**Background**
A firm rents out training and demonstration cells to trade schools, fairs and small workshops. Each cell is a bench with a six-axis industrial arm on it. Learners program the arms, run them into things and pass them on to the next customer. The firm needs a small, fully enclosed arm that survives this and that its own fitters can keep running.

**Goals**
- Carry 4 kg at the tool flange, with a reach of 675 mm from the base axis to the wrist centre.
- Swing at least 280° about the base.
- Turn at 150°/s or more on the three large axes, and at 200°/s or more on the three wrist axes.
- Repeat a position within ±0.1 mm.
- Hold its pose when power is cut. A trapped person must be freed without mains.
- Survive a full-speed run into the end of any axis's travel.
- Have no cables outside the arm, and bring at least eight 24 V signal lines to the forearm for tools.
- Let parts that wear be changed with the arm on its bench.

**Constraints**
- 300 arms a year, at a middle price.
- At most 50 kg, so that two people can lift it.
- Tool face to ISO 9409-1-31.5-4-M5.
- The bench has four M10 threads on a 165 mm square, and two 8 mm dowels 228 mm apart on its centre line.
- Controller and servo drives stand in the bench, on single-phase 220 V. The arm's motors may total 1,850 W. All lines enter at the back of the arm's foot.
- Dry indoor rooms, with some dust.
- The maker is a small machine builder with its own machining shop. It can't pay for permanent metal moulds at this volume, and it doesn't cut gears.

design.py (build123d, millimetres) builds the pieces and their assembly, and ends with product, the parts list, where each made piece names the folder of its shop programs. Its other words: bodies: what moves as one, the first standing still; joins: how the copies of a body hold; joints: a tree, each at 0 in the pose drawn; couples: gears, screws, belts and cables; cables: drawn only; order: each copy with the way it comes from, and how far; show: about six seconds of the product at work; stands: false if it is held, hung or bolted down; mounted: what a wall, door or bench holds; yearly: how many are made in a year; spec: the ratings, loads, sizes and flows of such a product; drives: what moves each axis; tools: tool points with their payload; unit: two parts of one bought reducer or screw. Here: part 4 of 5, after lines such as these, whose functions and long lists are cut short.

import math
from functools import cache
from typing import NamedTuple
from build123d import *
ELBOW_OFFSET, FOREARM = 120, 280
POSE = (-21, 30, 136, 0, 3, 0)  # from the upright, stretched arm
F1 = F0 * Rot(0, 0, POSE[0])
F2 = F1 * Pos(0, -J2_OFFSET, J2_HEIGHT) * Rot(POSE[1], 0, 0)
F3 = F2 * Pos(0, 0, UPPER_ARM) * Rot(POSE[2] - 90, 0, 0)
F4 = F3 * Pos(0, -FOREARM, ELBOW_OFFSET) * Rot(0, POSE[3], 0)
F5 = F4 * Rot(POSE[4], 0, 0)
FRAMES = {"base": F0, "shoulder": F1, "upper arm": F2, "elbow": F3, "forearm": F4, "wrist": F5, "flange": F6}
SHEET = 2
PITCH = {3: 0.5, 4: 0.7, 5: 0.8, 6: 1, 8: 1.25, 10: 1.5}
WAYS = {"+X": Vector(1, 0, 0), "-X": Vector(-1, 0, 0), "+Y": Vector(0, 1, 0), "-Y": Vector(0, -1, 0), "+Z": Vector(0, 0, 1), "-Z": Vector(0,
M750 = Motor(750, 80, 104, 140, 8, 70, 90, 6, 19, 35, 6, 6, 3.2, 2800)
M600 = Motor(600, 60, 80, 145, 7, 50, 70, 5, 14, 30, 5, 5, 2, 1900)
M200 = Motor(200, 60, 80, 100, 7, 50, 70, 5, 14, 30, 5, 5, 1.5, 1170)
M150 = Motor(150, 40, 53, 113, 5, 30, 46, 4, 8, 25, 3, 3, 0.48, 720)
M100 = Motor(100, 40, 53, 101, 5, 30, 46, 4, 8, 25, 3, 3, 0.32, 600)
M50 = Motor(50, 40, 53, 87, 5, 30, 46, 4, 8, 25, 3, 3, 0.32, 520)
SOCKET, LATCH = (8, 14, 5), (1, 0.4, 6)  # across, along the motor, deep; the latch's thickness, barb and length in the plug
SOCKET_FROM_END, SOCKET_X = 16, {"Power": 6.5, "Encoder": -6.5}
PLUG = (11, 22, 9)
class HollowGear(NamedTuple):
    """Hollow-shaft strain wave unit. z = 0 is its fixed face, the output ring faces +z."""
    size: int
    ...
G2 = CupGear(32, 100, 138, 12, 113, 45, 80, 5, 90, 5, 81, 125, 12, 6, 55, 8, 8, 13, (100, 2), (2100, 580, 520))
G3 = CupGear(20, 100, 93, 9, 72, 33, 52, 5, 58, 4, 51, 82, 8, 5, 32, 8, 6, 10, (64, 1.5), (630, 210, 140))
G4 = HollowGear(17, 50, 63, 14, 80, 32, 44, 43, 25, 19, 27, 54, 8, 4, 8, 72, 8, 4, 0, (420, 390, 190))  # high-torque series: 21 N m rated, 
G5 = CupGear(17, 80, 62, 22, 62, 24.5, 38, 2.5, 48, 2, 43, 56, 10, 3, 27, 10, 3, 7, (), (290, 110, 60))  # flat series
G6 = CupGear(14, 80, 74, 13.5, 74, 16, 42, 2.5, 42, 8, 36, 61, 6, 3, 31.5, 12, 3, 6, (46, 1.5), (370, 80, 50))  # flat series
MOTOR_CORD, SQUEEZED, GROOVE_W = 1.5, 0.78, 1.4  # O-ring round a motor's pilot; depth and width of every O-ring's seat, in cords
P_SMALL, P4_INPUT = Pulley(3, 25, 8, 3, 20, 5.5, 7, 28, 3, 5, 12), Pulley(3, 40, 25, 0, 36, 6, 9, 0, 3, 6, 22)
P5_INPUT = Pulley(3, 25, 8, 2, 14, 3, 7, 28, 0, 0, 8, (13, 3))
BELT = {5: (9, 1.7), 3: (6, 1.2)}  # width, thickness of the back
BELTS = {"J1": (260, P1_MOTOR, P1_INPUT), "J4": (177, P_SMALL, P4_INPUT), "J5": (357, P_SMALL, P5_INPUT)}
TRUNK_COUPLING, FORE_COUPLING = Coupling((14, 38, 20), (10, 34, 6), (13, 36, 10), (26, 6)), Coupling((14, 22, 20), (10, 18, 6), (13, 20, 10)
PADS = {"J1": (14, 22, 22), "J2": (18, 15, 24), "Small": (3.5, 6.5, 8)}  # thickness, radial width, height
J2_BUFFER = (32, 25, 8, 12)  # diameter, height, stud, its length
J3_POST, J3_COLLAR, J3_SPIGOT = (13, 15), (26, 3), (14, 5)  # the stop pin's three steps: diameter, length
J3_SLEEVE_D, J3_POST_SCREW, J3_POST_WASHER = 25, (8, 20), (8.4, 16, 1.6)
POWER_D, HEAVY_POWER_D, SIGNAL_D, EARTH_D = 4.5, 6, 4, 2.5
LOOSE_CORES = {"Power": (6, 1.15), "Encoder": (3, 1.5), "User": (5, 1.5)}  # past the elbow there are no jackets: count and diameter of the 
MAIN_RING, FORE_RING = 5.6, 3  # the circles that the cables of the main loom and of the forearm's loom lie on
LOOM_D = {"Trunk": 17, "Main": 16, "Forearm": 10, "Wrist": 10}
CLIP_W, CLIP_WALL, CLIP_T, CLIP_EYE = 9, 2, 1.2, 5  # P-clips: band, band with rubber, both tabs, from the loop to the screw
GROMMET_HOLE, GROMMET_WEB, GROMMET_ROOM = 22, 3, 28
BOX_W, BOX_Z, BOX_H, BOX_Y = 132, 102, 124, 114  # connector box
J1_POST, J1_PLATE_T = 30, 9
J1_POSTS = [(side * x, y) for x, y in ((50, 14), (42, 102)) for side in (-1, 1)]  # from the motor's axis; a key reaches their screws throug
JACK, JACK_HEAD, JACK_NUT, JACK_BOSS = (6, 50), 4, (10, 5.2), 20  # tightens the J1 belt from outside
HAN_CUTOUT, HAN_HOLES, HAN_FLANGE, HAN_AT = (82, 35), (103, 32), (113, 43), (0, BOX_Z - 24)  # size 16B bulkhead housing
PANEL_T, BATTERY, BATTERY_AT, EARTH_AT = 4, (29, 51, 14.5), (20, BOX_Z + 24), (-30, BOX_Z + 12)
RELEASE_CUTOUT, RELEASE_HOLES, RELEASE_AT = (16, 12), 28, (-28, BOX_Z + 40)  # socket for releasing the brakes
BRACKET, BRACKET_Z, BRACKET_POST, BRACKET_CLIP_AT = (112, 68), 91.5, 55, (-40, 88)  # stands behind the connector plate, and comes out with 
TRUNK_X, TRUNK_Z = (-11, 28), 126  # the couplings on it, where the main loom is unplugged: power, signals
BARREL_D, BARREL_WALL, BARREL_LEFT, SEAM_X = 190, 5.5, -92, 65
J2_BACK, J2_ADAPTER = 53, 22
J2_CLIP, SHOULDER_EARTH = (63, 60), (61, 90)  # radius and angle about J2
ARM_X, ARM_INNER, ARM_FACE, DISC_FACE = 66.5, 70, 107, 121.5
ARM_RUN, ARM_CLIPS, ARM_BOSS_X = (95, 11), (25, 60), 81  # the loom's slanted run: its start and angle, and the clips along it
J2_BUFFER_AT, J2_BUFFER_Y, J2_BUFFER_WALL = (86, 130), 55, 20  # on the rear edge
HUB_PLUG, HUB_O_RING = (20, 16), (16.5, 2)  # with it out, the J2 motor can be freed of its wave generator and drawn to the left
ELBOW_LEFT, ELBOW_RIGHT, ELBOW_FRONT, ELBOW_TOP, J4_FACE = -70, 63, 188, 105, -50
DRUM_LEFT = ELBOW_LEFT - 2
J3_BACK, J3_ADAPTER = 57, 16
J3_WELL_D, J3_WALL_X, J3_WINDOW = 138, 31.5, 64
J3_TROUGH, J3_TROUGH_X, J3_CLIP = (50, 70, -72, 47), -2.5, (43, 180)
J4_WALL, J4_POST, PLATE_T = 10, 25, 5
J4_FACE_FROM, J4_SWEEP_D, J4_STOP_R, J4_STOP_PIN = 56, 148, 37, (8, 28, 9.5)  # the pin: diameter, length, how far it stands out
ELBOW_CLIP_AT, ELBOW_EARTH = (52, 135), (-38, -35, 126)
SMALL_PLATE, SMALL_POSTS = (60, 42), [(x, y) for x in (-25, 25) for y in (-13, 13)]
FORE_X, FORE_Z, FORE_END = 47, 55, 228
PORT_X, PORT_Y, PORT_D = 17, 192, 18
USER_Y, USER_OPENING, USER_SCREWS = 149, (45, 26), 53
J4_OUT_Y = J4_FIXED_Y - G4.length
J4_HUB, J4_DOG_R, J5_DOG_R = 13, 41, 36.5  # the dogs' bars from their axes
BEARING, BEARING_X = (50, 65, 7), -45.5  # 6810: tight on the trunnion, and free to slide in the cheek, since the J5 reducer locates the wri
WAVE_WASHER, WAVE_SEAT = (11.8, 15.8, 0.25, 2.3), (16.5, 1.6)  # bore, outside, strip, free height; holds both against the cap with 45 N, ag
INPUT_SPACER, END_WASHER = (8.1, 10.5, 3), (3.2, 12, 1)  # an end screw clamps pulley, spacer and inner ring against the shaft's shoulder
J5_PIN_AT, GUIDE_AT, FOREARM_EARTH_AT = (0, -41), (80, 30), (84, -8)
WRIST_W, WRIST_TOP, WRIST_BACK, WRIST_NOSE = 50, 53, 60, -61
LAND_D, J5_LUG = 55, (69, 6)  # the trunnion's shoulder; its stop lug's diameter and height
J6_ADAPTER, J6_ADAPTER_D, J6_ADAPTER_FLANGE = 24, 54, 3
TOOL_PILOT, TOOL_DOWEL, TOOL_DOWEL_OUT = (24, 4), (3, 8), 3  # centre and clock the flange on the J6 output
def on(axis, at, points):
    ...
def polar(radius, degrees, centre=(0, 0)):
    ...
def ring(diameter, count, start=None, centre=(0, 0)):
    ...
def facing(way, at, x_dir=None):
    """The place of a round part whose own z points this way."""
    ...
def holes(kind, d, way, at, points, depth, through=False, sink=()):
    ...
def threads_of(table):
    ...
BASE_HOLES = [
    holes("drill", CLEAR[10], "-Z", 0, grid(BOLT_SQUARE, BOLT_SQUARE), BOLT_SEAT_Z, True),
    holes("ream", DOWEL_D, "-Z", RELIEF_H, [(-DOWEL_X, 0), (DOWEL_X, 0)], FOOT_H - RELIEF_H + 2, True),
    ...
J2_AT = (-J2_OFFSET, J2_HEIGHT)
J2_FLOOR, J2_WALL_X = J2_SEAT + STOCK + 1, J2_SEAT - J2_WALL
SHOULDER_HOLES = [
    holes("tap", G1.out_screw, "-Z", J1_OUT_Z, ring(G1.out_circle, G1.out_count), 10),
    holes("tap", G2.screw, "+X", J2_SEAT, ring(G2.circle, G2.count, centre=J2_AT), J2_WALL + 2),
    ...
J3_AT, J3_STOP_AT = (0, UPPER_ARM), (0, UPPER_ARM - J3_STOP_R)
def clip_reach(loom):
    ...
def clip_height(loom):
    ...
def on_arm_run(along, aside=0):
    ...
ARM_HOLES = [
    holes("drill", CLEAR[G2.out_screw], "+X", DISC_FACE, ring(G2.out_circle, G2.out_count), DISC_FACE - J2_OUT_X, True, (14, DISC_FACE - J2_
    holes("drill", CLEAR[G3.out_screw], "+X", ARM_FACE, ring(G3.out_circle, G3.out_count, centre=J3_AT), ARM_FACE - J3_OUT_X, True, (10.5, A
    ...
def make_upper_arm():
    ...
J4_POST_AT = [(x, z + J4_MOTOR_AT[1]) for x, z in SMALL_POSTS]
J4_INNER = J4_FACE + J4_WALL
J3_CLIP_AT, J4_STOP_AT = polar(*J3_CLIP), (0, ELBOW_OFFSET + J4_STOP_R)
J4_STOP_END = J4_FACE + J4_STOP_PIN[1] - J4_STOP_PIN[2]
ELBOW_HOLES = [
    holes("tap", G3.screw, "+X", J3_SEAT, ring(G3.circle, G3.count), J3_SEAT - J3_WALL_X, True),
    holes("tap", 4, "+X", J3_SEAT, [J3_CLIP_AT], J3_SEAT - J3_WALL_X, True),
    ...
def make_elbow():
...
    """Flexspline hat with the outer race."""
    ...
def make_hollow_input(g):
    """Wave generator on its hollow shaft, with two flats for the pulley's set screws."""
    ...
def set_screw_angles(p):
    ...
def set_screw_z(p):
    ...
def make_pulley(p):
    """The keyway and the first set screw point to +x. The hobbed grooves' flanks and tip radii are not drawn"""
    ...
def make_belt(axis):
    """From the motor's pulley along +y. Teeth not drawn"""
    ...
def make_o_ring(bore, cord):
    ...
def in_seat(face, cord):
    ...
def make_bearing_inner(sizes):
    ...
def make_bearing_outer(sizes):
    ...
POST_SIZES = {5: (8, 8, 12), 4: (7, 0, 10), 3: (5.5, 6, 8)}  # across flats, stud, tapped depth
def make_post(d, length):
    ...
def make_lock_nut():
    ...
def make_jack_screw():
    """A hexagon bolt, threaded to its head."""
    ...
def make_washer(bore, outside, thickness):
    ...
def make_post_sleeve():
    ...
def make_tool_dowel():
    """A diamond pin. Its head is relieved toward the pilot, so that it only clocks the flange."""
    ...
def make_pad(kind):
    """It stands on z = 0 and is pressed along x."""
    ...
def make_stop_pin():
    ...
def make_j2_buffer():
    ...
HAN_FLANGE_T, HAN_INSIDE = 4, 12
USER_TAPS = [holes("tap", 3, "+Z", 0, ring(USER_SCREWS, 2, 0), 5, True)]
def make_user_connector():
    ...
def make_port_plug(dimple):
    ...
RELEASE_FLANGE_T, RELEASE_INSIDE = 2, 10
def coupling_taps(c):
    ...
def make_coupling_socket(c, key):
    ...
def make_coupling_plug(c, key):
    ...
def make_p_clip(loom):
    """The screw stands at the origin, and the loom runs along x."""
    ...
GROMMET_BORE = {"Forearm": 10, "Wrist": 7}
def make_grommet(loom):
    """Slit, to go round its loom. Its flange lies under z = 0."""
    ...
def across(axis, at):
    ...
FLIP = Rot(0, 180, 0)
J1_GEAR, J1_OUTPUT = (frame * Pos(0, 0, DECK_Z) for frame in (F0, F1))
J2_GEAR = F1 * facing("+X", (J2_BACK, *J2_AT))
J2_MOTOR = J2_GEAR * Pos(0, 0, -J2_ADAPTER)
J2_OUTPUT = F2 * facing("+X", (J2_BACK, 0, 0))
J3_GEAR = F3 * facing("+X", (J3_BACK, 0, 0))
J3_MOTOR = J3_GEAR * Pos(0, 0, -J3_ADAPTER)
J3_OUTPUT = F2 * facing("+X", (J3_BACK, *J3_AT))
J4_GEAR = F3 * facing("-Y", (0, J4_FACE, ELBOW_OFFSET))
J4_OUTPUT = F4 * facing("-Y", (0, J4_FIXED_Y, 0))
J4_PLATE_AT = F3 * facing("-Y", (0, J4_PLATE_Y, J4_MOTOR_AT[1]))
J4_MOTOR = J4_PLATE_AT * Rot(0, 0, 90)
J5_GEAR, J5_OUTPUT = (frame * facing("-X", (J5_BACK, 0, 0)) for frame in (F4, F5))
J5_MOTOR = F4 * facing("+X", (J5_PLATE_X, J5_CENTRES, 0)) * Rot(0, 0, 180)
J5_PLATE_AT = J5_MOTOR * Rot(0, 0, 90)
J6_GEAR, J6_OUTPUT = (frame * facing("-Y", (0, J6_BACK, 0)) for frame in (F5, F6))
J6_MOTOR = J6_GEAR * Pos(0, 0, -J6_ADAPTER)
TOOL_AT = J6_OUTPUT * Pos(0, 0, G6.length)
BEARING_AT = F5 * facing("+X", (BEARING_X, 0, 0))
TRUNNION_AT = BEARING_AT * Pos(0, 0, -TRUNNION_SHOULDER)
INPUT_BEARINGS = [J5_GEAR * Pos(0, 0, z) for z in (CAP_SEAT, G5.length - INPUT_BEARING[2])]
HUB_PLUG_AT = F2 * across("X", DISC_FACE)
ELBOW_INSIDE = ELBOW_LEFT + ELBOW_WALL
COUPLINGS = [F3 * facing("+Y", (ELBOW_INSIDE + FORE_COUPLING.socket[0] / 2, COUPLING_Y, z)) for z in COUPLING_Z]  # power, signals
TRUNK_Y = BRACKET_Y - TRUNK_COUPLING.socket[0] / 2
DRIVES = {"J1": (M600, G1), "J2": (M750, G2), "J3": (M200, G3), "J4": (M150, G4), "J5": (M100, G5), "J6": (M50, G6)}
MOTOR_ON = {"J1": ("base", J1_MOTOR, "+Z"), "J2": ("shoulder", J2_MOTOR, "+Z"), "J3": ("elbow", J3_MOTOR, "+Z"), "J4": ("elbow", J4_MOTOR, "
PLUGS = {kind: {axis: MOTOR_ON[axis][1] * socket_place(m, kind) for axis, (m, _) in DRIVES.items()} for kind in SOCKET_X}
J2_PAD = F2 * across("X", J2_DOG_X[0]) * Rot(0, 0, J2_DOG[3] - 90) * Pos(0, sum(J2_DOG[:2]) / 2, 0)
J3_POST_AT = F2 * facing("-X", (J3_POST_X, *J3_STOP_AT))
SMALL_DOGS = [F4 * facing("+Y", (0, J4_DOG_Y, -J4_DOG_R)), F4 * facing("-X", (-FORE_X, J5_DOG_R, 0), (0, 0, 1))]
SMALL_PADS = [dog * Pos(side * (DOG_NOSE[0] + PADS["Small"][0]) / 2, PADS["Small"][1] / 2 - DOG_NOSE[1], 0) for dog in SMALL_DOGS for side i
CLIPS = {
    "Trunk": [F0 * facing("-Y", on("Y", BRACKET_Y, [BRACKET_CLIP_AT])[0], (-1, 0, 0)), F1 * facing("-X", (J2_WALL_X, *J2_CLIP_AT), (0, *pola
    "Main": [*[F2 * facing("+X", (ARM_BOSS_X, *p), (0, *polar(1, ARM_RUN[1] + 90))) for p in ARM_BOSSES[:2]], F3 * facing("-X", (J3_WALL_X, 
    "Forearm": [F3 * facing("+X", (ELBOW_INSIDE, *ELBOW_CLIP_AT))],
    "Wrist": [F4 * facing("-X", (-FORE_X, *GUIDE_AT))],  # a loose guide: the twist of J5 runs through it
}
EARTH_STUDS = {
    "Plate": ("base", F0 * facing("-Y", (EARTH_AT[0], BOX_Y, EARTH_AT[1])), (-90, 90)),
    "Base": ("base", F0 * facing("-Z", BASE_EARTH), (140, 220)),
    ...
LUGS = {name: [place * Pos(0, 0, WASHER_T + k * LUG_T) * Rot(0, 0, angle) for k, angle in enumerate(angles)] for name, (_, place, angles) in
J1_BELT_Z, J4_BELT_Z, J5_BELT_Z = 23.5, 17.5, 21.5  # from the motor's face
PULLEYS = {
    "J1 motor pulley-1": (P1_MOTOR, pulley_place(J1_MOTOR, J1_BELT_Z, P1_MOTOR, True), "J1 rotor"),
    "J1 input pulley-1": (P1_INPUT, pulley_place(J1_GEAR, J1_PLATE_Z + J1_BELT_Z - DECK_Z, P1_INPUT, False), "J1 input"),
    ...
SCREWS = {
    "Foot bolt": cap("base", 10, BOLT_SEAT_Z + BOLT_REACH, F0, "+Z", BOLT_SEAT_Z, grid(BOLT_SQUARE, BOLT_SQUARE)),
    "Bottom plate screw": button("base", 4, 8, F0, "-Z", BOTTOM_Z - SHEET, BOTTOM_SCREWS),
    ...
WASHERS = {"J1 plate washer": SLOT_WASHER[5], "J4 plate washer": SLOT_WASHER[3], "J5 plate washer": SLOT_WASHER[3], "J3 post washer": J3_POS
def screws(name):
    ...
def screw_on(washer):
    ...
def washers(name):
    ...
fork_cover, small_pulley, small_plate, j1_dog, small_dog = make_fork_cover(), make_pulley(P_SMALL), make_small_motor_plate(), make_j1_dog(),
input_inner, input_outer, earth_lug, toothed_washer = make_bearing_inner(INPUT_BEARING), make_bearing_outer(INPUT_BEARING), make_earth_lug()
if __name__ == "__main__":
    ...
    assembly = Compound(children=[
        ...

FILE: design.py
        in_seat(J2_MOTOR, MOTOR_CORD) * make_o_ring(M750.pilot, MOTOR_CORD),  # J2 motor O-ring-1
        in_seat(J2_GEAR, G2.o_ring[1]) * make_o_ring(*G2.o_ring),  # J2 O-ring-1
        J2_GEAR * make_cup_housing(G2),  # J2 circular spline-1
        J2_OUTPUT * make_cup_output(G2),  # J2 flexspline-1
        J2_GEAR * make_wave_generator(G2, M750, J2_ADAPTER),  # J2 wave generator-1

        F2 * make_upper_arm(),  # Upper arm-1
        F2 * across("X", DISC_FACE) * make_hub_cap(),  # Hub cap-1
        F2 * across("X", ARM_FACE) * make_arm_cover(),  # Arm cover-1
        HUB_PLUG_AT * make_hub_plug(),  # Hub plug-1
        HUB_PLUG_AT * Pos(0, 0, PLUG_GROOVE[2] + PLUG_GROOVE[1] / 2) * make_o_ring(*HUB_O_RING),  # Hub O-ring-1
        F2 * make_j2_dog(),  # J2 dog-1
        J2_PAD * make_pad("J2"),  # J2 front buffer-1
        F2 * facing("+Y", on("Y", J2_BUFFER_Y, [J2_BUFFER_AT])[0]) * make_j2_buffer(),  # J2 buffer-1
        J3_POST_AT * make_j3_stop_pin(),  # J3 stop pin-1
        J3_POST_AT * make_post_sleeve(),  # J3 buffer-1

        F3 * make_elbow(),  # Elbow housing-1
        F3 * across("Z", ELBOW_FRONT - SHEET) * make_elbow_lid(),  # Elbow lid-1
        F3 * across("Y", ELBOW_TOP + SHEET) * make_rear_lid(),  # Rear lid-1
        F3 * across("X", DRUM_LEFT - SHEET) * make_side_lid(),  # Side lid-1
        F3 * across("Z", ELBOW_FRONT) * make_zero_plate(),  # Zero plate-1
        J3_MOTOR * make_motor(M200, sealed=True),  # J3 motor-1
        J3_MOTOR * make_rotor(M200),  # J3 rotor-1
        J3_MOTOR * make_shaft_seal(M200),  # J3 shaft seal-1
        J3_GEAR * make_j3_adapter(),  # J3 motor adapter-1
        in_seat(J3_MOTOR, MOTOR_CORD) * make_o_ring(M200.pilot, MOTOR_CORD),  # J3 motor O-ring-1
        in_seat(J3_GEAR, G3.o_ring[1]) * make_o_ring(*G3.o_ring),  # J3 O-ring-1
        J3_GEAR * make_cup_housing(G3),  # J3 circular spline-1
        J3_OUTPUT * make_cup_output(G3),  # J3 flexspline-1
        J3_GEAR * make_wave_generator(G3, M200, J3_ADAPTER),  # J3 wave generator-1
        F3 * across("X", SEAM_X) * make_felt_ring("J3"),  # J3 felt ring-1
        J3_GEAR * make_j3_guard(),  # J3 loom guard-1
        COUPLINGS[0] * make_coupling_socket(FORE_COUPLING, 1),  # Power coupling socket-1
        COUPLINGS[0] * Pos(0, 0, FORE_COUPLING.socket[2]) * make_coupling_plug(FORE_COUPLING, 1),  # Power coupling plug-1
        COUPLINGS[1] * make_coupling_socket(FORE_COUPLING, -1),  # Signal coupling socket-1
        COUPLINGS[1] * Pos(0, 0, FORE_COUPLING.socket[2]) * make_coupling_plug(FORE_COUPLING, -1),  # Signal coupling plug-1
        CLIPS["Forearm"][0] * make_p_clip("Forearm"),  # Forearm clip-1
        CLIPS["Forearm"][0] * Pos(0, 0, CLIP_T) * make_lock_nut(),  # Clip nut-1
        CLIPS["Trunk"][0] * Pos(0, 0, -SHEET) * FLIP * make_lock_nut(),  # Clip nut-2
        F3 * facing("-Y", (0, J4_STOP_END, J4_STOP_AT[1])) * make_stop_pin(),  # J4 stop pin-1
        J4_GEAR * make_hollow_housing(G4),  # J4 circular spline-1
        J4_OUTPUT * make_hollow_output(G4),  # J4 flexspline-1
        J4_GEAR * make_hollow_input(G4),  # J4 wave generator-1
        J4_OUTPUT * Pos(0, 0, G4.length) * make_j4_sleeve(),  # J4 cable sleeve-1
        PULLEYS["J4 input pulley-1"][1] * make_pulley(P4_INPUT),  # J4 input pulley-1
        PULLEYS["Small pulley-1"][1] * small_pulley,  # Small pulley-1
        J4_PLATE_AT * Pos(0, 0, J4_BELT_Z) * make_belt("J4"),  # J4 belt-1
        *[F3 * facing("+Y", p) * make_post(3, J4_POST) for p in on("Y", J4_INNER, J4_POST_AT)],  # J4 standoff
        J4_PLATE_AT * small_plate,  # Small motor plate-1
        J4_MOTOR * make_motor(M150),  # J4 motor-1
        J4_MOTOR * make_rotor(M150),  # J4 rotor-1

        F4 * make_forearm(),  # Forearm-1
        F4 * fork_cover,  # Fork cover-1
        F4 * FLIP * fork_cover,  # Fork cover-2
        F4 * across("Z", FORE_Z - SHEET) * make_port_lid(),  # Port lid-1
        F4 * Pos(0, USER_Y, FORE_Z - SHEET) * make_user_connector(),  # User connector-1
        F4 * Pos(*PORTS[0], FORE_Z) * make_port_plug(5.5),  # Blanking plug-1
        F4 * Pos(*PORTS[1], FORE_Z) * make_port_plug(8),  # Port grommet-1
        F4 * facing("-Y", (0, J4_OUT_Y - J4_HUB + GROMMET_WEB, 0)) * make_grommet("Forearm"),  # Forearm grommet-1
        CLIPS["Wrist"][0] * make_p_clip("Wrist"),  # Wrist clip-1
        *[place * small_dog for place in SMALL_DOGS],  # Small dog
        *[place * make_pad("Small") for place in SMALL_PADS],  # Small buffer
        J5_MOTOR * make_motor(M100),  # J5 motor-1
        J5_MOTOR * make_rotor(M100),  # J5 rotor-1
        J5_PLATE_AT * small_plate,  # Small motor plate-2
        PULLEYS["Small pulley-2"][1] * small_pulley,  # Small pulley-2
        PULLEYS["J5 input pulley-1"][1] * make_pulley(P5_INPUT),  # J5 input pulley-1
        INPUT_BEARINGS[0] * FLIP * make_washer(*INPUT_SPACER),  # J5 input spacer-1
        J5_OUTPUT * Pos(0, 0, G5.length) * make_wave_washer(),  # Wave washer-1
        J5_MOTOR * Rot(0, 0, -90) * Pos(0, 0, J5_BELT_Z) * make_belt("J5"),  # J5 belt-1
        J5_GEAR * make_cup_housing(G5),  # J5 circular spline-1
        J5_OUTPUT * make_cup_output(G5),  # J5 flexspline-1
        J5_GEAR * make_j5_input_shaft(),  # J5 wave generator-1
        J5_GEAR * make_j5_key(),  # J5 input key-1
        J5_GEAR * make_bearing_cap(),  # J5 bearing cap-1
        *[place * input_outer for place in INPUT_BEARINGS],  # Input bearing outer ring
        *[place * input_inner for place in INPUT_BEARINGS],  # Input bearing inner ring
        BEARING_AT * make_bearing_outer(BEARING),  # Wrist bearing outer ring-1
        BEARING_AT * make_bearing_inner(BEARING),  # Wrist bearing inner ring-1

        F5 * make_wrist_housing(),  # Wrist housing-1
        F5 * across("Z", WRIST_TOP) * make_wrist_lid(),  # Wrist lid-1
        TRUNNION_AT * make_trunnion(),  # Trunnion-1
        BEARING_AT * Pos(0, 0, BEARING[2]) * make_bearing_spacer(),  # Bearing spacer-1
        TRUNNION_AT * Pos(0, 0, J5_LUG[1]) * make_grommet("Wrist"),  # Wrist grommet-1
        J6_MOTOR * make_motor(M50, sealed=True),  # J6 motor-1
        J6_MOTOR * make_rotor(M50),  # J6 rotor-1
        J6_MOTOR * make_shaft_seal(M50),  # J6 shaft seal-1
        J6_GEAR * make_j6_adapter(),  # J6 motor adapter-1
        in_seat(J6_MOTOR, MOTOR_CORD) * make_o_ring(M50.pilot, MOTOR_CORD),  # J6 motor O-ring-1
        in_seat(J6_GEAR, G6.o_ring[1]) * make_o_ring(*G6.o_ring),  # J6 O-ring-1
        J6_GEAR * make_cup_housing(G6),  # J6 circular spline-1
        J6_OUTPUT * make_cup_output(G6),  # J6 flexspline-1
        J6_GEAR * make_wave_generator(G6, M50, J6_ADAPTER),  # J6 wave generator-1
        TOOL_AT * make_tool_flange(),  # Tool flange-1
        TOOL_AT * Pos(*TOOL_DOWEL_AT, TOOL_DOWEL_OUT - TOOL_DOWEL[1]) * make_tool_dowel(),  # Tool dowel-1

        *washers("J1 plate washer"),  # J1 plate washer
        *washers("J4 plate washer"),  # J4 plate washer
        *washers("J5 plate washer"),  # J5 plate washer
        *washers("J3 post washer"),  # J3 post washer
        *washers("J5 input washer"),  # J5 input washer
        *screws("Foot bolt"),  # Foot bolt
        *screws("Bottom plate screw"),  # Bottom plate screw
        *screws("Connector plate screw"),  # Connector plate screw
        *screws("Connector screw"),  # Connector screw
        *screws("Battery clamp screw"),  # Battery clamp screw
        *screws("Release socket screw"),  # Release socket screw
        *screws("Plate earth screw"),  # Plate earth screw
        *screws("Base earth screw"),  # Base earth screw
        *screws("Shoulder earth screw"),  # Shoulder earth screw
        *screws("Arm earth screw"),  # Arm earth screw
        *screws("Elbow earth screw"),  # Elbow earth screw
        *screws("Forearm earth screw"),  # Forearm earth screw
        *screws("Wrist earth screw"),  # Wrist earth screw
        *screws("Deck plug screw"),  # Deck plug screw
        *screws("Base dog screw"),  # Base dog screw
        *screws("Shoulder dog screw"),  # Shoulder dog screw
        *screws("J1 housing screw"),  # J1 housing screw
        *screws("J1 output screw"),  # J1 output screw
        *screws("J1 plate screw"),  # J1 plate screw
        SCREWS["J1 jack screw"].places[0] * make_jack_screw(),  # J1 jack screw-1
        *screws("Bracket screw"),  # Bracket screw
        *screws("Trunk socket screw"),  # Trunk socket screw
        *screws("Base clip screw"),  # Base clip screw
        *screws("J1 motor screw"),  # J1 motor screw
        *screws("J1 motor set screw"),  # J1 motor set screw
        *screws("J1 input set screw"),  # J1 input set screw
        *screws("J2 motor screw"),  # J2 motor screw
        *screws("J2 shaft screw"),  # J2 shaft screw
        *screws("J2 housing screw"),  # J2 housing screw
        *screws("J2 output screw"),  # J2 output screw
        *screws("J2 clip screw"),  # J2 clip screw
        *screws("J2 dog screw"),  # J2 dog screw
        *screws("Shoulder cover screw"),  # Shoulder cover screw
        *screws("Hub cap screw"),  # Hub cap screw
        *screws("Hub plug screw"),  # Hub plug screw
        *screws("Arm cover screw"),  # Arm cover screw
        *screws("Arm clip screw"),  # Arm clip screw
        *screws("J3 post screw"),  # J3 post screw
        *screws("Arm plug screw"),  # Arm plug screw
        *screws("J3 motor screw"),  # J3 motor screw
        *screws("J3 shaft screw"),  # J3 shaft screw
        *screws("J3 housing screw"),  # J3 housing screw
        *screws("J3 output screw"),  # J3 output screw
        *screws("Side lid screw"),  # Side lid screw
        *screws("Rear lid screw"),  # Rear lid screw
        *screws("Elbow lid screw"),  # Elbow lid screw
        *screws("Zero plate screw"),  # Zero plate screw
        *screws("Coupling screw"),  # Coupling screw
        *screws("J3 clip screw"),  # J3 clip screw
        *screws("J4 clip screw"),  # J4 clip screw
        *screws("J4 housing screw"),  # J4 housing screw
        *screws("J4 output screw"),  # J4 output screw
        *screws("J4 plate screw"),  # J4 plate screw
        *screws("J4 motor screw"),  # J4 motor screw
        *screws("J4 motor set screw"),  # J4 motor set screw
        *screws("J4 input set screw"),  # J4 input set screw
        *screws("J4 dog screw"),  # J4 dog screw
        *screws("J5 dog screw"),  # J5 dog screw
        *screws("Forearm plug screw"),  # Forearm plug screw
        *screws("J5 housing screw"),  # J5 housing screw
        *screws("J5 mounting screw"),  # J5 mounting screw
        *screws("J5 output screw"),  # J5 output screw
        *screws("J5 plate screw"),  # J5 plate screw
        *screws("J5 motor screw"),  # J5 motor screw
        *screws("J5 motor set screw"),  # J5 motor set screw
        *screws("J5 input screw"),  # J5 input screw
        *screws("Trunnion screw"),  # Trunnion screw
        *screws("Clip screw"),  # Clip screw
        *screws("Right cover screw"),  # Right cover screw
        *screws("Left cover screw"),  # Left cover screw
        *screws("Port lid screw"),  # Port lid screw
        *screws("User connector screw"),  # User connector screw
        *screws("J6 motor screw"),  # J6 motor screw
        *screws("J6 shaft screw"),  # J6 shaft screw
        *screws("J6 housing screw"),  # J6 housing screw
        *screws("Tool flange screw"),  # Tool flange screw
        *screws("Wrist lid screw"),  # Wrist lid screw
    ])


# ---------------------------------------------------------------- product
def made(folder, material, finish, table=()):
    return {"folder": folder, "material": material, "finish": finish, "threads": threads_of(table)}


def casting(folder, table=()):
    return made(folder, "aluminium A356", "white paint", table)  # the foundry heat treats it to T6 before machining


def lid(folder):
    return made(folder, "aluminium 5052-H32", "white paint")


def machined(folder, table=()):
    return made(folder, "aluminium 6061-T6", "aluminium", table)


def bought(name, material, finish, grams, threads=()):
    return {"bought": name, "material": material, "finish": finish, "grams": grams, **({"threads": list(threads)} if threads else {})}


def stud(d, length):
    return {"male": True, "d": d, "pitch": PITCH[d], "from": [0, 0, 0], "to": [0, 0, -length]}


def post(d, length, grams):
    _, male, tapped = POST_SIZES[d]
    top, foot = threads_of([holes("tap", d, "+Z", length, [(0, 0)], tapped), holes("tap", d, "-Z", 0, [(0, 0)], tapped)])
    return bought(f"hexagon standoff M{d} x {length}, {'male' if male else 'female'}-female", "steel", "zinc steel", grams, [stud(d, male) if male else foot, top])


def bought_ring(name, sizes):
    bore, outside, thickness = sizes
    return bought(f"{name} {bore} x {outside} x {thickness}", "hardened steel", "zinc steel", round(6.2e-3 * (outside ** 2 - bore ** 2) * thickness, 1))


def bought_pulley(p):
    taps = [{"male": False, "d": p.set_screw, "pitch": PITCH[p.set_screw], "from": [*polar(p.hub / 2, a), set_screw_z(p)], "to": [*polar(p.bore / 2, a), set_screw_z(p)]} for a in set_screw_angles(p)]
    name = f"timing pulley HTD {p.teeth}-{p.pitch}M-{BELT[p.pitch][0]}, {p.teeth} teeth, with hub{' and flanges' * bool(p.flange)}, bore {p.bore} H7{' with keyway' * bool(p.key)}{' and counterbore' * bool(p.sink)}"
    return bought(name, "aluminium", "aluminium", p.grams, taps)


def bought_pad(kind):
    return bought("buffer pad {} x {} x {}, polyurethane 95 Shore A".format(*PADS[kind]), "polyurethane rubber", "#c88a2a plastic", round(1.2e-3 * math.prod(PADS[kind]), 1))


def drive_pieces(axis, m, g):
    direct, hollow = axis not in BELTS, isinstance(g, HollowGear)
    motor = f"AC servo motor {m.watts} W 220 V 3000 rpm (6000 at most), {m.frame} frame, with 24 V brake {m.brake} N m{', shaft oil seal' * direct} and absolute encoder"
    gear = f"strain wave reducer size {g.size}, {g.ratio}:1, {'hollow shaft' if hollow else 'flat cup' if g in (G5, G6) else 'cup'} unit with crossed roller bearing"
    taps = hollow_fixed_holes(g) if hollow else J5_HOUSING_HOLES if g is G5 else []
    return {
        f"{axis} motor": bought(motor, "aluminium", "black paint", round(0.8 * m.grams)),
        f"{axis} rotor": bought(motor, "steel", "steel", round(0.2 * m.grams), threads_of(shaft_end_holes(m))),
        **({f"{axis} shaft seal": bought(motor, "rubber NBR", "black rubber", round(m.shaft / 6))} if direct else {}),
        f"{axis} circular spline": bought(gear, "steel", "#5a544c steel" if g is G6 else "steel", g.grams[0], threads_of(taps)),
        f"{axis} flexspline": bought(gear, "steel", "steel", g.grams[1], () if hollow else threads_of(cup_output_holes(g))),
        f"{axis} wave generator": bought(gear, "steel", "steel", g.grams[2], threads_of(J5_SHAFT_HOLES) if g is G5 else ()),
    }


# No torque is above the reducer's rating, or what the motor gives through it at 70%, and only the J6 motor passes its rated 3000 rpm at its axis's full speed.
# The sealed hollow shafts of J1 and J4 take 0.8 and 0.25 N m themselves: J1 is left (1.91 x 36/24 - 0.8) x 50 x 0.7 = 72 N m at 2250 rpm,
# and J4 (0.477 x 40/25 - 0.25) x 50 x 0.7 = 18 N m at 3000 rpm.
RATINGS = {"J1": (67, 157, 180), "J2": (137, 333, 180), "J3": (40, 82, 180), "J4": (17, 43, 225), "J5": (7.8, 23, 225), "J6": (5.4, 16, 360)}  # N m, N m, degrees a second
PIECES = {
    "Base": casting("base", BASE_HOLES),
    "Shoulder": casting("shoulder", SHOULDER_HOLES),
    "Shoulder cover": casting("shoulder_cover"),
    "Upper arm": casting("upper_arm", ARM_HOLES),
    "Elbow housing": casting("elbow", ELBOW_HOLES),
    "Forearm": casting("forearm", FOREARM_HOLES),
    "Fork cover": casting("fork_cover"),
    "Wrist housing": casting("wrist_housing", WRIST_HOLE_TABLE),
    **{name: lid(name.lower().replace(" ", "_")) for name in ("Bottom plate", "Hub cap", "Arm cover", "Elbow lid", "Rear lid", "Side lid", "Zero plate", "Port lid", "Wrist lid")},
    "Connector plate": made("connector_plate", "mild steel S235", "zinc steel", PANEL_HOLES),
    "Harness bracket": made("harness_bracket", "aluminium 5052-H32", "aluminium"),
    "Saddle clamp": {**made("saddle_clamp", "steel DC01", "zinc steel"), "flexible": True},
    **{f"{axis} felt ring": made(f"{axis.lower()}_felt", "felt", "dark grey felt") for axis in FELTS},
    **{f"{axis} loom guard": made(f"{axis.lower()}_guard", "PA12", "white plastic") for axis in ("J2", "J3")},
    "J1 dog": made("j1_dog", "alloy steel 42CrMo4", "blackened steel", J1_DOG_HOLES),
    "J2 dog": machined("j2_dog"),
    "J3 stop pin": made("j3_stop_pin", "alloy steel 42CrMo4", "blackened steel", J3_POST_HOLES),
    "Small dog": made("small_dog", "alloy steel 42CrMo4", "blackened steel"),
    "Hub plug": machined("hub_plug", HUB_PLUG_HOLES),
    "J5 bearing cap": machined("bearing_cap"),
    "Bearing spacer": machined("bearing_spacer"),
    "J2 motor adapter": machined("j2_adapter", adapter_holes(*J2_ADAPTER_SIZES[:4])),
    "J3 motor adapter": machined("j3_adapter", adapter_holes(*J3_ADAPTER_SIZES[:4])),
    "J6 motor adapter": made("j6_adapter", "aluminium 6061-T6", "black anodised aluminium", adapter_holes(*J6_ADAPTER_SIZES[:4])),
    "J1 motor plate": machined("j1_motor_plate", plate_holes(M600, J1_PLATE_T)),
    "Small motor plate": machined("small_motor_plate", plate_holes(M100, PLATE_T)),
    "J1 cable sleeve": made("j1_sleeve", "acetal (POM)", "white plastic"),
    "J4 cable sleeve": made("j4_sleeve", "acetal (POM)", "white plastic"),
    "Trunnion": made("trunnion", "steel C45", "blackened steel"),
    "Tool flange": made("tool_flange", "steel C45", "blackened steel", TOOL_HOLES),
    **{name: piece for axis, (m, g) in DRIVES.items() for name, piece in drive_pieces(axis, m, g).items()},
    **{f"{axis} O-ring": {"bought": "ORING {}x{}".format(*DRIVES[axis][1].o_ring)} for axis in ("J2", "J3", "J6")},
    **{f"{axis} motor O-ring": {"bought": f"ORING {DRIVES[axis][0].pilot}x{MOTOR_CORD}"} for axis in ("J2", "J3", "J6")},
    "Hub O-ring": {"bought": "ORING {}x{}".format(*HUB_O_RING)},
    "Power plug": bought("keyed servo power plug with latch, 6 poles, 250 V 9 A", "PA6", "dark grey plastic", 5),
    "Encoder plug": bought("keyed, screened encoder plug with latch, 7 poles", "PA6", "black plastic", 5),
    **{copy.rpartition("-")[0]: bought_pulley(p) for copy, (p, _, _) in PULLEYS.items()},
    "J1 buffer": bought_pad("J1"),
    "J2 front buffer": bought_pad("J2"),
    "Small buffer": bought_pad("Small"),
    "J3 buffer": bought(f"buffer sleeve {J3_POST[0] - 0.5} x {J3_SLEEVE_D} x {J3_POST[1]}, polyurethane 95 Shore A", "polyurethane rubber", "white plastic", 7),
    "J3 post washer": {"bought": f"ISO7089 M{J3_POST_SCREW[0]}"},
    **{f"{axis} plate washer": bought_ring("thick washer DIN 7349,", WASHERS[f"{axis} plate washer"]) for axis in BELTS},
    "J5 input washer": bought_ring("shaft end washer", END_WASHER),
    "J5 input spacer": bought_ring("bearing spacer", INPUT_SPACER),
    "Wave washer": {**bought("wave washer for bearing preload, single-turn overlap type, {} x {} x {}, free height {}, 45 N at {} mm".format(*WAVE_WASHER, WAVE_SEAT[1]), "spring steel", "steel", 0.2), "flexible": True},
    "Tool dowel": bought("diamond locating pin {} x {}, shank p6, head e8".format(*TOOL_DOWEL), "hardened steel", "steel", 0.4),
    "J1 jack nut": {"bought": f"ISO4032 M{JACK[0]}"},
    "J4 stop pin": bought("hardened dowel pin ISO 8734, {} x {}, oversize 0.02".format(*J4_STOP_PIN), "hardened steel", "steel", 11),
    "J5 input key": bought("parallel key DIN 6885 B {} x {} x {}".format(*J5_KEY), "steel", "steel", 0.2),
    "Input bearing outer ring": {"bought": "BEARING 688"},  # sealed on both sides: the two close the J5 reducer's grease room
    "Input bearing inner ring": {"bought": "BEARING 688"},
    "J2 buffer": bought("stop buffer {} x {}, polyurethane 95 Shore A, on a steel plate with stud M{}".format(*J2_BUFFER), "polyurethane rubber", "white plastic", 40, [stud(*J2_BUFFER[2:])]),
    **{f"{axis} belt": bought(f"timing belt HTD {length}-{p.pitch}M-{BELT[p.pitch][0]}, {p.pitch} mm pitch", "rubber", "black rubber", round(length * p.pitch ** 2 / 600)) for axis, (length, p, _) in BELTS.items()},
    "J1 standoff": post(5, J1_POST, 13),
    "J4 standoff": post(3, J4_POST, 5),
    "Bracket standoff": post(4, BRACKET_POST, 16),
    "Wrist bearing outer ring": bought("ball bearing 6810-2RS, 50 x 65 x 7", "steel", "steel", 32),
    "Wrist bearing inner ring": bought("ball bearing 6810-2RS, 50 x 65 x 7", "steel", "steel", 20),
    "Base connector": bought("heavy-duty connector size 16B, bulkhead housing with earth contact and four modules: 2 x 12 poles 250 V 10 A, 25 poles 50 V 4 A, 27 poles screened", "aluminium", "grey paint", 210),
    "Brake release socket": bought("keyed flange socket, 8 poles, 50 V 3 A", "PA6", "black plastic", 6),
    "Trunk power socket": bought("keyed harness socket, 36 poles, 250 V 5 A, with leading earth contacts and two M3 inserts", "PA6", "dark grey plastic", 14, threads_of(coupling_taps(TRUNK_COUPLING))),
    "Trunk power plug": bought("keyed harness plug with latch, 36 poles, 250 V 5 A", "PA6", "dark grey plastic", 10),
    "Trunk signal socket": bought("keyed, screened harness socket, 48 poles, 50 V 1 A, with two M3 inserts", "PA6", "black plastic", 14, threads_of(coupling_taps(TRUNK_COUPLING))),
    "Trunk signal plug": bought("keyed, screened harness plug with latch, 48 poles, 50 V 1 A", "PA6", "black plastic", 10),
    "Power coupling socket": bought("keyed harness socket, 12 poles, 250 V 5 A, with two M3 inserts", "PA6", "dark grey plastic", 8, threads_of(coupling_taps(FORE_COUPLING))),
    "Power coupling plug": bought("keyed harness plug with latch, 12 poles, 250 V 5 A", "PA6", "dark grey plastic", 5),
    "Signal coupling socket": bought("keyed, screened harness socket, 24 poles, 50 V 1 A, with two M3 inserts", "PA6", "black plastic", 8, threads_of(coupling_taps(FORE_COUPLING))),
    "Signal coupling plug": bought("keyed, screened harness plug with latch, 24 poles, 50 V 1 A", "PA6", "black plastic", 5),
    "User connector": bought("recessed panel socket, D-sub 15", "PA6", "black plastic", 20, threads_of(USER_TAPS)),
    "Blanking plug": bought(f"blanking plug for a hole of {PORT_D}", "TPE", "white plastic", 2),
    "Port grommet": bought(f"membrane grommet for a hole of {PORT_D}", "rubber", "black rubber", 2),
    "Encoder battery": bought("lithium primary pack 3.6 V 4.8 Ah, two ER14505 with protection diodes, PTC fuse, lead and plug", "PVC", "blue plastic", 40),
    "Earth lug": bought("ring terminal M4", "copper", "tin", 1),
    "Toothed washer": bought("toothed lock washer DIN 6797 A 4.3", "spring steel", "zinc steel", 0.1),
    **{f"{loom} clip": bought(f"rubber-lined P-clip DIN 3016, {d} x {CLIP_W}", "steel", "black rubber", round(d / 3)) for loom, d in LOOM_D.items()},
    **{f"{loom} grommet": bought(f"split cable grommet {d} for a hole of {GROMMET_HOLE} x {GROMMET_WEB}", "rubber", "black rubber", 4) for loom, d in GROMMET_BORE.items()},
    "Clip nut": {"bought": "ISO10511 M4"},
    **{name: {"bought": f"{s.standard} M{s.d}x{s.length}", **({"finish": "stainless steel"} if name.split()[-2] in ("lid", "cover", "cap", "plug") else {})} for name, s in SCREWS.items()},
}
PIECES["Zero plate screw"]["finish"] = "stainless steel"
COUNTS = {"J1 standoff": len(J1_POSTS), "J4 standoff": len(SMALL_POSTS), "Bracket standoff": len(HAN_SCREWS), "Small dog": 2, "Small buffer": 4, "Input bearing inner ring": 2,
          **{name: len(s.places) for name, s in SCREWS.items()}, **{name: len(screw_on(name).places) for name in WASHERS}}


def every(*names):
    return [copy for name in names for copy in ([name] if name[-1].isdigit() else [f"{name}-{k + 1}" for k in range(COUNTS.get(name, 1))])]


def plugs_of(axis):
    return [f"{kind} plug-{axis[1]}" for kind in SOCKET_X]


def motor_of(axis):
    return f"{axis} motor", *plugs_of(axis), *[f"{axis} shaft seal"] * (axis not in BELTS)

def earth_stack(name):
    """From the bare metal up: toothed washer, lugs, toothed washer."""
    first = 2 * list(EARTH_STUDS).index(name) + 1
    return [f"Toothed washer-{first}", *[f"Earth lug-{first + k}" for k in range(len(LUGS[name]))], f"Toothed washer-{first + 1}"]


COUPLED, TRUNK_COUPLED = ("Power coupling", "Signal coupling"), ("Trunk power", "Trunk signal")
BODIES = {
    "base": ["Base"],
    "shoulder": ["Shoulder", "Shoulder cover", "J1 flexspline", "J1 cable sleeve", "J1 dog-2", "J2 felt ring", "J2 loom guard", "Trunk clip-2", *earth_stack("Shoulder"),
                 *motor_of("J2"), "J2 motor adapter", "J2 motor O-ring", "J2 O-ring", "J2 circular spline"],
    "upper arm": ["Upper arm", "Hub cap", "Hub plug", "Hub O-ring", "Arm cover", "Main clip-1", "Main clip-2", *earth_stack("Arm"),
                  "J2 flexspline", "J3 flexspline", "J2 dog", "J2 front buffer", "J2 buffer", "J3 stop pin", "J3 post washer", "J3 buffer"],
    "elbow": ["Elbow housing", "Elbow lid", "Rear lid", "Side lid", "Zero plate", *motor_of("J3"), "J3 motor adapter", "J3 motor O-ring", "J3 O-ring", "J3 circular spline",
              "J3 felt ring", "J3 loom guard", "Main clip-3", "Forearm clip", "Clip nut", *[f"{name} {half}" for name in COUPLED for half in ("socket", "plug")], *earth_stack("Elbow"),
              *motor_of("J4"), "J4 stop pin", "J4 circular spline", "J4 belt", "J4 standoff", "Small motor plate-1", "J4 plate washer"],
    "forearm": ["Forearm", "Fork cover-1", "Fork cover-2", "Port lid", "User connector", "Blanking plug", "Port grommet", "Forearm grommet", "Wrist clip", *earth_stack("Forearm"),
                "J4 flexspline", "J4 cable sleeve", "Small dog", "Small buffer", *motor_of("J5"), "Small motor plate-2", "J5 plate washer", "J5 belt", "J5 circular spline", "J5 bearing cap",
                "Input bearing outer ring-1", "Wrist bearing outer ring"],
    "wrist": ["Wrist housing", "Wrist lid", "Trunnion", "Wrist bearing inner ring", "Bearing spacer", "Wrist grommet", *earth_stack("Wrist"), "J5 flexspline", "Input bearing outer ring-2", "Wave washer",
              *motor_of("J6"), "J6 motor adapter", "J6 motor O-ring", "J6 O-ring", "J6 circular spline"],
    "flange": ["Tool flange", "Tool dowel", "J6 flexspline"],
    **{f"{axis} rotor": [f"{axis} rotor", f"{axis} wave generator"] for axis in ("J2", "J3", "J6")},
    **{f"{axis} rotor": [f"{axis} rotor"] for axis in BELTS},
    **{f"{axis} input": [f"{axis} wave generator"] for axis in ("J1", "J4")},
    "J5 input": ["J5 wave generator", "J5 input key", "J5 input spacer", "J5 input washer", "Input bearing inner ring"],
}


def point(frame, *xyz):
    return [round(v, 4) for v in (frame * Pos(*xyz)).position]


def heading(frame, way):
    return [round(v, 6) for v in (frame * Pos(WAYS[way] if isinstance(way, str) else way)).position - frame.position]


def hinge(name, parent, child, frame, way="+Z", **more):
    return {"name": name, "type": "hinge", "on": parent, "moves": child, "at": point(frame, 0, 0, 0), "axis": heading(frame, way), **more}


LINKS = list(FRAMES)
AXES = {"J1": (J1_GEAR, "+Z"), "J2": (J2_GEAR, "+Z"), "J3": (J3_GEAR, "+Z"), "J4": (J4_GEAR, "-Z"), "J5": (J5_GEAR, "-Z"), "J6": (J6_GEAR, "-Z")}
BELTED = {"J1": ("J1 motor pulley-1", "J1 input pulley-1"), "J4": ("Small pulley-1", "J4 input pulley-1"), "J5": ("Small pulley-2", "J5 input pulley-1")}


# ---------------------------------------------------------------- harness
BEND, LOOM_BEND = 3.3, 30  # of a single cable, in diameters; of a loom
PINS_Y, LUG_END = BOX_Y + PANEL_T - HAN_INSIDE, 14
J2_LOOP = ((J2_WALL_X - clip_height("Trunk"), J2_CLIP[0] + clip_reach("Trunk")), (86, 68), 197)  # x and radius in the trough and in the cone; the angle where it turns back
J3_LOOP = ((6.5, 59), (86, 46.5), -60)


def corners(body, *points, frame=None):
    return [(body, Vector(point(frame or FRAMES[body], *p))) for p in points]


def around(body, start, end, centre=(0, 0)):
    """Corners round a level axis, from one (x, radius, angle) to another."""
    count = math.ceil(abs(end[2] - start[2]) / 20)
    steps = [[a + (b - a) * k / count for a, b in zip(start, end)] for k in range(count + 1)]
    chord = math.cos(math.radians(end[2] - start[2]) / count / 2)
    return corners(body, *[(x, *polar(radius / chord, angle, centre)) for x, radius, angle in steps])


def rolling(body, loop, centre=(0, 0)):
    """The half turn that rolls round a reducer, from the trough's floor up into the upper arm's cone."""
    (x0, r0), (x1, r1), angle = loop
    bend, run = (x1 - x0) / 2, []
    for turn in range(0, 181, 20):
        across_axis, ahead = polar(bend, turn)
        radius = r0 + (r1 - r0) * math.sin(math.radians(max(0, turn - 110))) ** 2
        run += corners(body if turn < 90 else "upper arm", (x0 + bend - across_axis, *polar(radius, angle + math.degrees(ahead / r0), centre)), frame=FRAMES[body])
    return run


def rounded(run, bend):
    """Points and ways along a run whose corners are rounded to bend, or as widely as their sides allow."""
    sides = [b - a for (_, a), (_, b) in zip(run, run[1:])]
    turns = [max(math.radians(a.get_angle(b)), 1e-6) for a, b in zip(sides, sides[1:])]
    needs = [0, *[math.tan(turn / 2) for turn in turns], 0]
    widest = [side.length / (a + b) for side, a, b in zip(sides, needs, needs[1:])]
    path = [(*run[0], sides[0].normalized())]
    for k, turn in enumerate(turns):
        (body, p), before, after = run[k + 1], sides[k].normalized(), sides[k + 1].normalized()
        radius = min(widest[k], widest[k + 1], bend / min(1, turn))
        inward, count = (after - before * after.dot(before)) / math.sin(turn), math.ceil(turn / 0.55)
        for t in (turn * i / count for i in range(count + 1)):
            spot = p + before * radius * (math.sin(t) - needs[k + 1]) + inward * radius * (1 - math.cos(t))
            if min((spot - path[-1][1]).length, (spot - run[-1][1]).length) > 2:
                path.append((body, spot, before * math.cos(t) + inward * math.sin(t)))
    return [*path, (*run[-1], sides[-1].normalized())]


def lane(path, side):
    """A path beside the middle of a loom."""
    out, before = [], path[0][2]
    for body, p, way in path:
        side -= (before + way) * (side.dot(way) / (1 + before.dot(way)))
        out.append((body, p + side, way))
        before = way
    return out


def backward(path):
    return [(body, p, -way) for body, p, way in path[::-1]]


def onward(path, bend, lead, run):
    body, p, way = path[-1]
    return path + rounded([(body, p), (body, p + way * lead), *run], bend)[1:]


def station(path, body, *xyz):
    """The number of the path's point that is nearest."""
    goal = corners(body, xyz)[0][1]
    return min(range(len(path)), key=lambda k: (path[k][1] - goal).length)


def merged(first, second, start, end):
    """A path that goes over from one lane to another between two of their points."""
    return [(body, p + (q - p) * min(max((k - start) / (end - start), 0), 1), way) for k, ((body, p, way), (_, q, _)) in enumerate(zip(first, second))]


def with_ends(d, path, head, tail):
    """head and tail: how far it goes straight on from each end of its path, and its corners from there."""
    for end in (head, tail):
        path = onward(backward(path), BEND * d, *end) if end else backward(path)
    return path


def cable(d, path, head=(), tail=(), finish="black rubber"):
    return {"d": d, "finish": finish, "through": [[body, [round(v, 3) for v in p], [round(v, 4) for v in way]] for body, p, way in with_ends(d, path, head, tail)]}


def loose_cores(kind, path, head, tail, finish):
    """They lie side by side round the path."""
    count, d = LOOSE_CORES[kind]
    path = with_ends(SIGNAL_D, path, head, tail)
    start = Plane((0, 0, 0), z_dir=path[0][2])
    return [cable(d, lane(path, start.from_local_coords((*p, 0))), finish=finish) for p in ring(d / math.sin(math.pi / count), count)]


def lead(d, run, finish="black rubber"):
    return cable(d, rounded(run, BEND * d), finish=finish)


def at_plug(axis, kind, straight):
    outlet = PLUG[1] - SOCKET[1] / 2
    return corners(MOTOR_ON[axis][0], (0, outlet + straight, PLUG[2] / 2), (0, outlet, PLUG[2] / 2), frame=PLUGS[kind][axis])


def at_lug(name, k, straight=9):
    return corners(EARTH_STUDS[name][0], (0, -LUG_END - straight, 2), (0, -LUG_END, 2), frame=LUGS[name][k])


def at_coupling(wire, straight):
    """On the plug, or with a negative length on the socket."""
    k, y = COUPLING_WAYS[wire]
    face = (FORE_COUPLING.socket[2] + FORE_COUPLING.plug[2]) * (straight > 0)
    return corners("elbow", (0, y, face + straight), (0, y, face), frame=COUPLINGS[k])


def to_socket(wire):
    k, y = COUPLING_WAYS[wire]
    return 6, [*corners("elbow", (9 * k - 59, y - 28, 108 + 15 * k)), *at_coupling(wire, y - 19)]


def to_trunk_plug(wire):
    return TRUNK_WAYS[wire] - TRUNK_FROM[0], corners("base", (TRUNK_WAYS[wire], TRUNK_Y, TRUNK_Z - TRUNK_COUPLING.socket[2] - TRUNK_COUPLING.plug[2]))


def panel_lead(d, wire, finish):
    """From the base connector over the bracket's edge to a trunk socket."""
    x, r = TRUNK_WAYS[wire], 3.1 * d
    pin = x - 6 * (x > TRUNK_X[1] - TRUNK_COUPLING.socket[1] / 2)
    return lead(d, corners("base", (pin, PINS_Y, HAN_AT[1]), (pin, TRUNK_Y + 2 * r, HAN_AT[1]), (x, TRUNK_Y + 2 * r, TRUNK_Z + r), (x, TRUNK_Y, TRUNK_Z + r), (x, TRUNK_Y, TRUNK_Z)), finish)


ARM_LOOM_X, ELBOW_LOOM = ARM_BOSS_X + clip_height("Main"), (J3_WALL_X - clip_height("Main"), J3_CLIP[0] + clip_reach("Main"))
TRUNK_FROM = (BRACKET_CLIP_AT[0] + CLIP_W / 2, BRACKET_Y - clip_height("Trunk"), BRACKET_CLIP_AT[1] - clip_reach("Trunk"))
# The loop in the pedestal hangs free. It takes the twist of J1, and lets the connector plate come 100 mm out, for the couplings, the clip and the battery.
MAIN_LOOM = rounded([
    *corners("base", TRUNK_FROM, (-75, *TRUNK_FROM[1:]), (-75, -8, 28), (0, 0, 24)), *corners("shoulder", (0, 0, 300)),
    *around("shoulder", (*J2_LOOP[0], 26), (*J2_LOOP[0], J2_LOOP[2] - 12), J2_AT), *rolling("shoulder", J2_LOOP, J2_AT),
    *around("upper arm", (*J2_LOOP[1], J2_LOOP[2] - POSE[1] - 14), (*J2_LOOP[1], 118)),
    *corners("upper arm", (J2_LOOP[1][0] - 3, 2, 68), (ARM_LOOM_X, *on_arm_run(12)), (ARM_LOOM_X, *on_arm_run(80)), (J3_LOOP[1][0], *on_arm_run(125))),
    *around("upper arm", (*J3_LOOP[1], -72), (*J3_LOOP[1], J3_LOOP[2] + POSE[2] - 90 - 18), J3_AT), *rolling("elbow", J3_LOOP)[::-1],
    *around("elbow", (*J3_LOOP[0], -78), (*ELBOW_LOOM, -168)), *corners("elbow", (ELBOW_LOOM[0], -58, 16), (16, -22, 43), (-54, -24, 44), (-54, -29, 85)),
], LOOM_BEND)
FORE_CLIP = (ELBOW_INSIDE + clip_height("Forearm"), ELBOW_CLIP_AT[1] + clip_reach("Forearm"))
FORE_LOOM = rounded([*corners("elbow", (FORE_CLIP[0], ELBOW_CLIP_AT[0] - 5, FORE_CLIP[1]), (FORE_CLIP[0], 88, FORE_CLIP[1]), (0, 88, ELBOW_OFFSET)),
                     *corners("forearm", (0, J4_OUT_Y - J4_HUB - 2, 0))], LOOM_BEND)

# Round the middle of each loom, power and screened cables lie by turns. Between the clips each loom wears a greased, braided sleeve, which isn't drawn
MAIN_WIRES = [(axis, kind) for axis in ("J3", "J4", "J5", "J6") for kind in SOCKET_X]
FORE_WIRES = [*MAIN_WIRES[4:], "User"]
MAIN_FROM, FORE_FROM = 22.5, 234
MAIN_PLACES = {**{wire: polar(MAIN_RING, MAIN_FROM + 45 * k) for k, wire in enumerate(MAIN_WIRES)}, "User": (-1.3, 0), "Earth": (2, 0)}
# With the J2 cables, the twelve fill the trunk clips: radius and angle.
TRUNK_PLACES = {("J2", "Power"): (5.5, 256), ("J3", "Power"): (6.2, 27), ("J4", "Power"): (6.2, 132), ("J5", "Power"): (2.2, 170), ("J6", "Power"): (6.2, 308), "Earth": (6.5, 59),
                ("J2", "Encoder"): (6.5, 207), ("J3", "Encoder"): (6.5, 93), ("J4", "Encoder"): (6.5, 171), ("J5", "Encoder"): (2.1, 327), ("J6", "Encoder"): (6.5, 348), "User": (3.1, 65)}
TRUNK_AXES, TRUNK_PITCH = ("J3", "J4", "J5", "J6", "J2"), 5.5
TRUNK_WAYS = {wire: x + TRUNK_PITCH * (k - 2.5) - 1 for x, kind, first in zip(TRUNK_X, SOCKET_X, ("Earth", "User")) for k, wire in enumerate([first, *[(axis, kind) for axis in TRUNK_AXES]])}
FORE_PLACES = {**{wire: polar(FORE_RING, FORE_FROM - 72 * k) for k, wire in enumerate(FORE_WIRES, -1)}, "Earth": (0, 0)}
WRIST_PLACE = polar(2.25, FORE_FROM - 108)
COUPLING_WAYS = dict(zip(FORE_WIRES, ((0, -3), (1, 0), (0, 3), (1, 5), (1, -5))))


def main_side(place):
    """The side at the base's clip that comes to this place on the J1 axis."""
    return lane(backward(MAIN_LOOM[:station(MAIN_LOOM, "base", 0, 0, 60) + 1]), Vector(heading(F1, (*place, 0))))[-1][1] - MAIN_LOOM[0][1]


def in_shoulder(angle):
    return "shoulder", J2_LOOP[0][0], *polar(J2_LOOP[0][1], angle, J2_AT)


def fore_side(place):
    """The side at the elbow's clip that comes to this place in the forearm's hub."""
    return lane(backward(FORE_LOOM), Vector(heading(F4, (place[0], 0, place[1]))))[-1][1] - FORE_LOOM[0][1]


GUIDE = (-FORE_X - clip_height("Wrist"), GUIDE_AT[1] - clip_reach("Wrist"))
WRIST_LOOM = onward(lane(FORE_LOOM, fore_side(WRIST_PLACE)), 17, 16, [
    *corners("forearm", (-28, 166, 28), (GUIDE[0], 135, 28), (GUIDE[0], 112, 28), *[(GUIDE[0], GUIDE_AT[0] + y, GUIDE[1]) for y in (12, -10)], (-63, 54, 12), (-66, 0, 0)), *corners("wrist", (-42, 0, 0))])
MAIN = {wire: lane(MAIN_LOOM, main_side(polar(*place))) for wire, place in TRUNK_PLACES.items()}
MAIN |= {wire: merged(MAIN[wire], lane(MAIN_LOOM, main_side(place)), *[station(MAIN_LOOM, *in_shoulder(angle)) for angle in (80, 150)]) for wire, place in MAIN_PLACES.items()}
FORE = {wire: lane(FORE_LOOM, fore_side(place)) for wire, place in FORE_PLACES.items()}
WRIST = {wire: lane(WRIST_LOOM, fore_side(place) - fore_side(WRIST_PLACE)) for wire, place in FORE_PLACES.items()}


def main_lane(wire, end, start=None):
    return MAIN[wire][start and station(MAIN_LOOM, *start):station(MAIN_LOOM, *end) + 1]


def motor_cables(kind, heavy, light, finish):
    """For J1 from the base connector, for J2 to J6 from the trunk plug, then the five leads to the trunk socket."""
    side = SOCKET_X[kind]
    return [
        lead(heavy, [*corners("base", (24 + side, PINS_Y, 67), (24 + side, 80, 67), (32 + side, 66, 24), (62 + side, 4, 24), (60 + side, -14, 84)), *at_plug("J1", kind, 26)], finish),
        cable(heavy, main_lane(("J2", kind), in_shoulder(70)), to_trunk_plug(("J2", kind)), (30 - side / 2, at_plug("J2", kind, 22)), finish),
        cable(light, main_lane(("J3", kind), ("elbow", 18, -42, 28)), to_trunk_plug(("J3", kind)), (20, [*corners("elbow", (14, side, 42)), *at_plug("J3", kind, 16)]), finish),
        cable(light, main_lane(("J4", kind), ("elbow", -22, -23, 44)), to_trunk_plug(("J4", kind)), (22 - side / 2, [*corners("elbow", (-42 + side / 2, 15, 66 + side)), *at_plug("J4", kind, 16)]), finish),
        *[cable(light, MAIN[axis, kind], to_trunk_plug((axis, kind)), to_socket((axis, kind)), finish) for axis in ("J5", "J6")],
        *[panel_lead(heavy if axis == "J2" else light, (axis, kind), finish) for axis in sorted(TRUNK_AXES)],
    ]


def wrist_cores(kind, finish):
    """For J5 and J6, from the coupling in the elbow."""
    side = SOCKET_X[kind]
    return [
        *loose_cores(kind, FORE["J5", kind], (7, at_coupling(("J5", kind), 7)), (15, [*corners("forearm", (12 + side / 2, 169, -41 - side / 3)), *at_plug("J5", kind, 21 + side / 2)]), finish),
        *loose_cores(kind, WRIST["J6", kind], (7, at_coupling(("J6", kind), 7)), (15.5, [*corners("wrist", (side / 6 - 21, -10 - side / 4, 29)), *at_plug("J6", kind, 15 + side)]), finish),
    ]


EARTH, SPLIT = "green plastic", station(WRIST_LOOM, "forearm", GUIDE[0], 118, 28)
CABLES = [
    *motor_cables("Power", HEAVY_POWER_D, POWER_D, "orange rubber"),
    *motor_cables("Encoder", SIGNAL_D, SIGNAL_D, "black rubber"),
    cable(SIGNAL_D, MAIN["User"], to_trunk_plug("User"), to_socket("User"), "grey rubber"),
    panel_lead(SIGNAL_D, "User", "grey rubber"),
    lead(2, corners("base", (12, BOX_Y - BATTERY[2], 106), (12, 89, 106), (12, 89, 90), (12, PINS_Y, 90)), "red plastic"),
    lead(POWER_D, corners("base", (RELEASE_AT[0], BOX_Y + PANEL_T - RELEASE_INSIDE, RELEASE_AT[1]), (RELEASE_AT[0], 86, RELEASE_AT[1]), (-33, 84, 90), (-33, PINS_Y, 90)), "blue plastic"),
    lead(EARTH_D, [*corners("base", (-6, PINS_Y, 90), (-6, 94, 90), (-6, 94, EARTH_AT[1])), *at_lug("Plate", 1)], EARTH),
    lead(EARTH_D, [*at_lug("Plate", 0, 10)[::-1], *corners("base", (-46, 72, 108), (-44, 70, 40), (-40, 18, 36), (-36, 18, 17)), *at_lug("Base", 1, 14)], EARTH),
    lead(EARTH_D, [*at_lug("Base", 0, 14)[::-1], *corners("base", (14, 18, 17), (-20, 22, 40), (-34, 68, 44), (-34, 68, TRUNK_Z + 10), *[(TRUNK_WAYS["Earth"], TRUNK_Y, TRUNK_Z + z) for z in (10, 0)])], EARTH),
    cable(EARTH_D, main_lane("Earth", in_shoulder(60)), to_trunk_plug("Earth"), (12, at_lug("Shoulder", 0, 5)), EARTH),
    cable(EARTH_D, main_lane("Earth", ("upper arm", 86, 1, 90), in_shoulder(125)), (8, at_lug("Shoulder", 1, 6)), (6, at_lug("Arm", 0, 5)), EARTH),
    cable(EARTH_D, main_lane("Earth", ("elbow", -54, -29, 85), ("upper arm", 88, -18, 192)), (6, at_lug("Arm", 1, 9)), (6, at_lug("Elbow", 0, 5)), EARTH),
    cable(EARTH_D, WRIST["Earth"][:SPLIT + 1], (7, [*corners("elbow", (-42, 15, 149)), *at_lug("Elbow", 1, 12)]), (8, at_lug("Forearm", 0)), EARTH),
    cable(EARTH_D, WRIST["Earth"][station(WRIST_LOOM, "forearm", -65, 18, 4):], (8, [*corners("forearm", (-60, 56, -8)), *at_lug("Forearm", 1, 4)]),
          (17.5, [*corners("wrist", (-24.5, 4, 20), (-4, 8, 42)), *at_lug("Wrist", 0)]), EARTH),
    *wrist_cores("Power", "orange plastic"),
    *wrist_cores("Encoder", "black plastic"),
    *loose_cores("User", FORE["User"], (7, at_coupling("User", 7)), (17, corners("forearm", (14, 179, 41), (14, USER_Y + USER_OPENING[1] / 2, 41))), "grey plastic"),
]


def put(frame, way, travel, *names):
    return {"put": [n for n in names if n[0] == "@"] or every(*names), "from": heading(frame, way), "travel": travel}


def screw_in(name):
    return put(SCREWS[name].places[0], "+Z", SCREWS[name].length + 2, name)


def washers_on(name):
    return put(screw_on(name).places[0], "+Z", 12, name)


def set_screws_in(name):
    return [put(place, "+Z", 15, copy) for place, copy in zip(SCREWS[name].places, every(name))]


def group(name, first, *steps):
    return {"group": name, "steps": [{"put": every(*first)}, *steps]}


def gear_of(axis):
    return f"{axis} circular spline", f"{axis} flexspline", f"{axis} wave generator"


def direct_drive(axis, *gear):
    """gear: the reducer's parts, where they go on one after another."""
    place = MOTOR_ON[axis][1]
    return group(f"{axis} drive", [f"{axis} motor adapter"], put(place, "-Z", 10, f"{axis} motor O-ring"), put(place, "-Z", 45, f"{axis} motor", f"{axis} rotor", f"{axis} shaft seal"), screw_in(f"{axis} motor screw"),
                 put(place, "+Z", 20, f"{axis} O-ring"), *[put(place, "+Z", 40, *names) for names in gear or [gear_of(axis)]], put(place, "+Z", 50, f"{axis} shaft screw"))


def belted_motor(axis, plate):
    place = MOTOR_ON[axis][1]
    return group(f"{axis} motor unit", [plate], put(place, "-Z", 40, f"{axis} motor", f"{axis} rotor"), screw_in(f"{axis} motor screw"),
                 put(place, "+Z", 30, BELTED[axis][0]), *set_screws_in(f"{axis} motor set screw"))
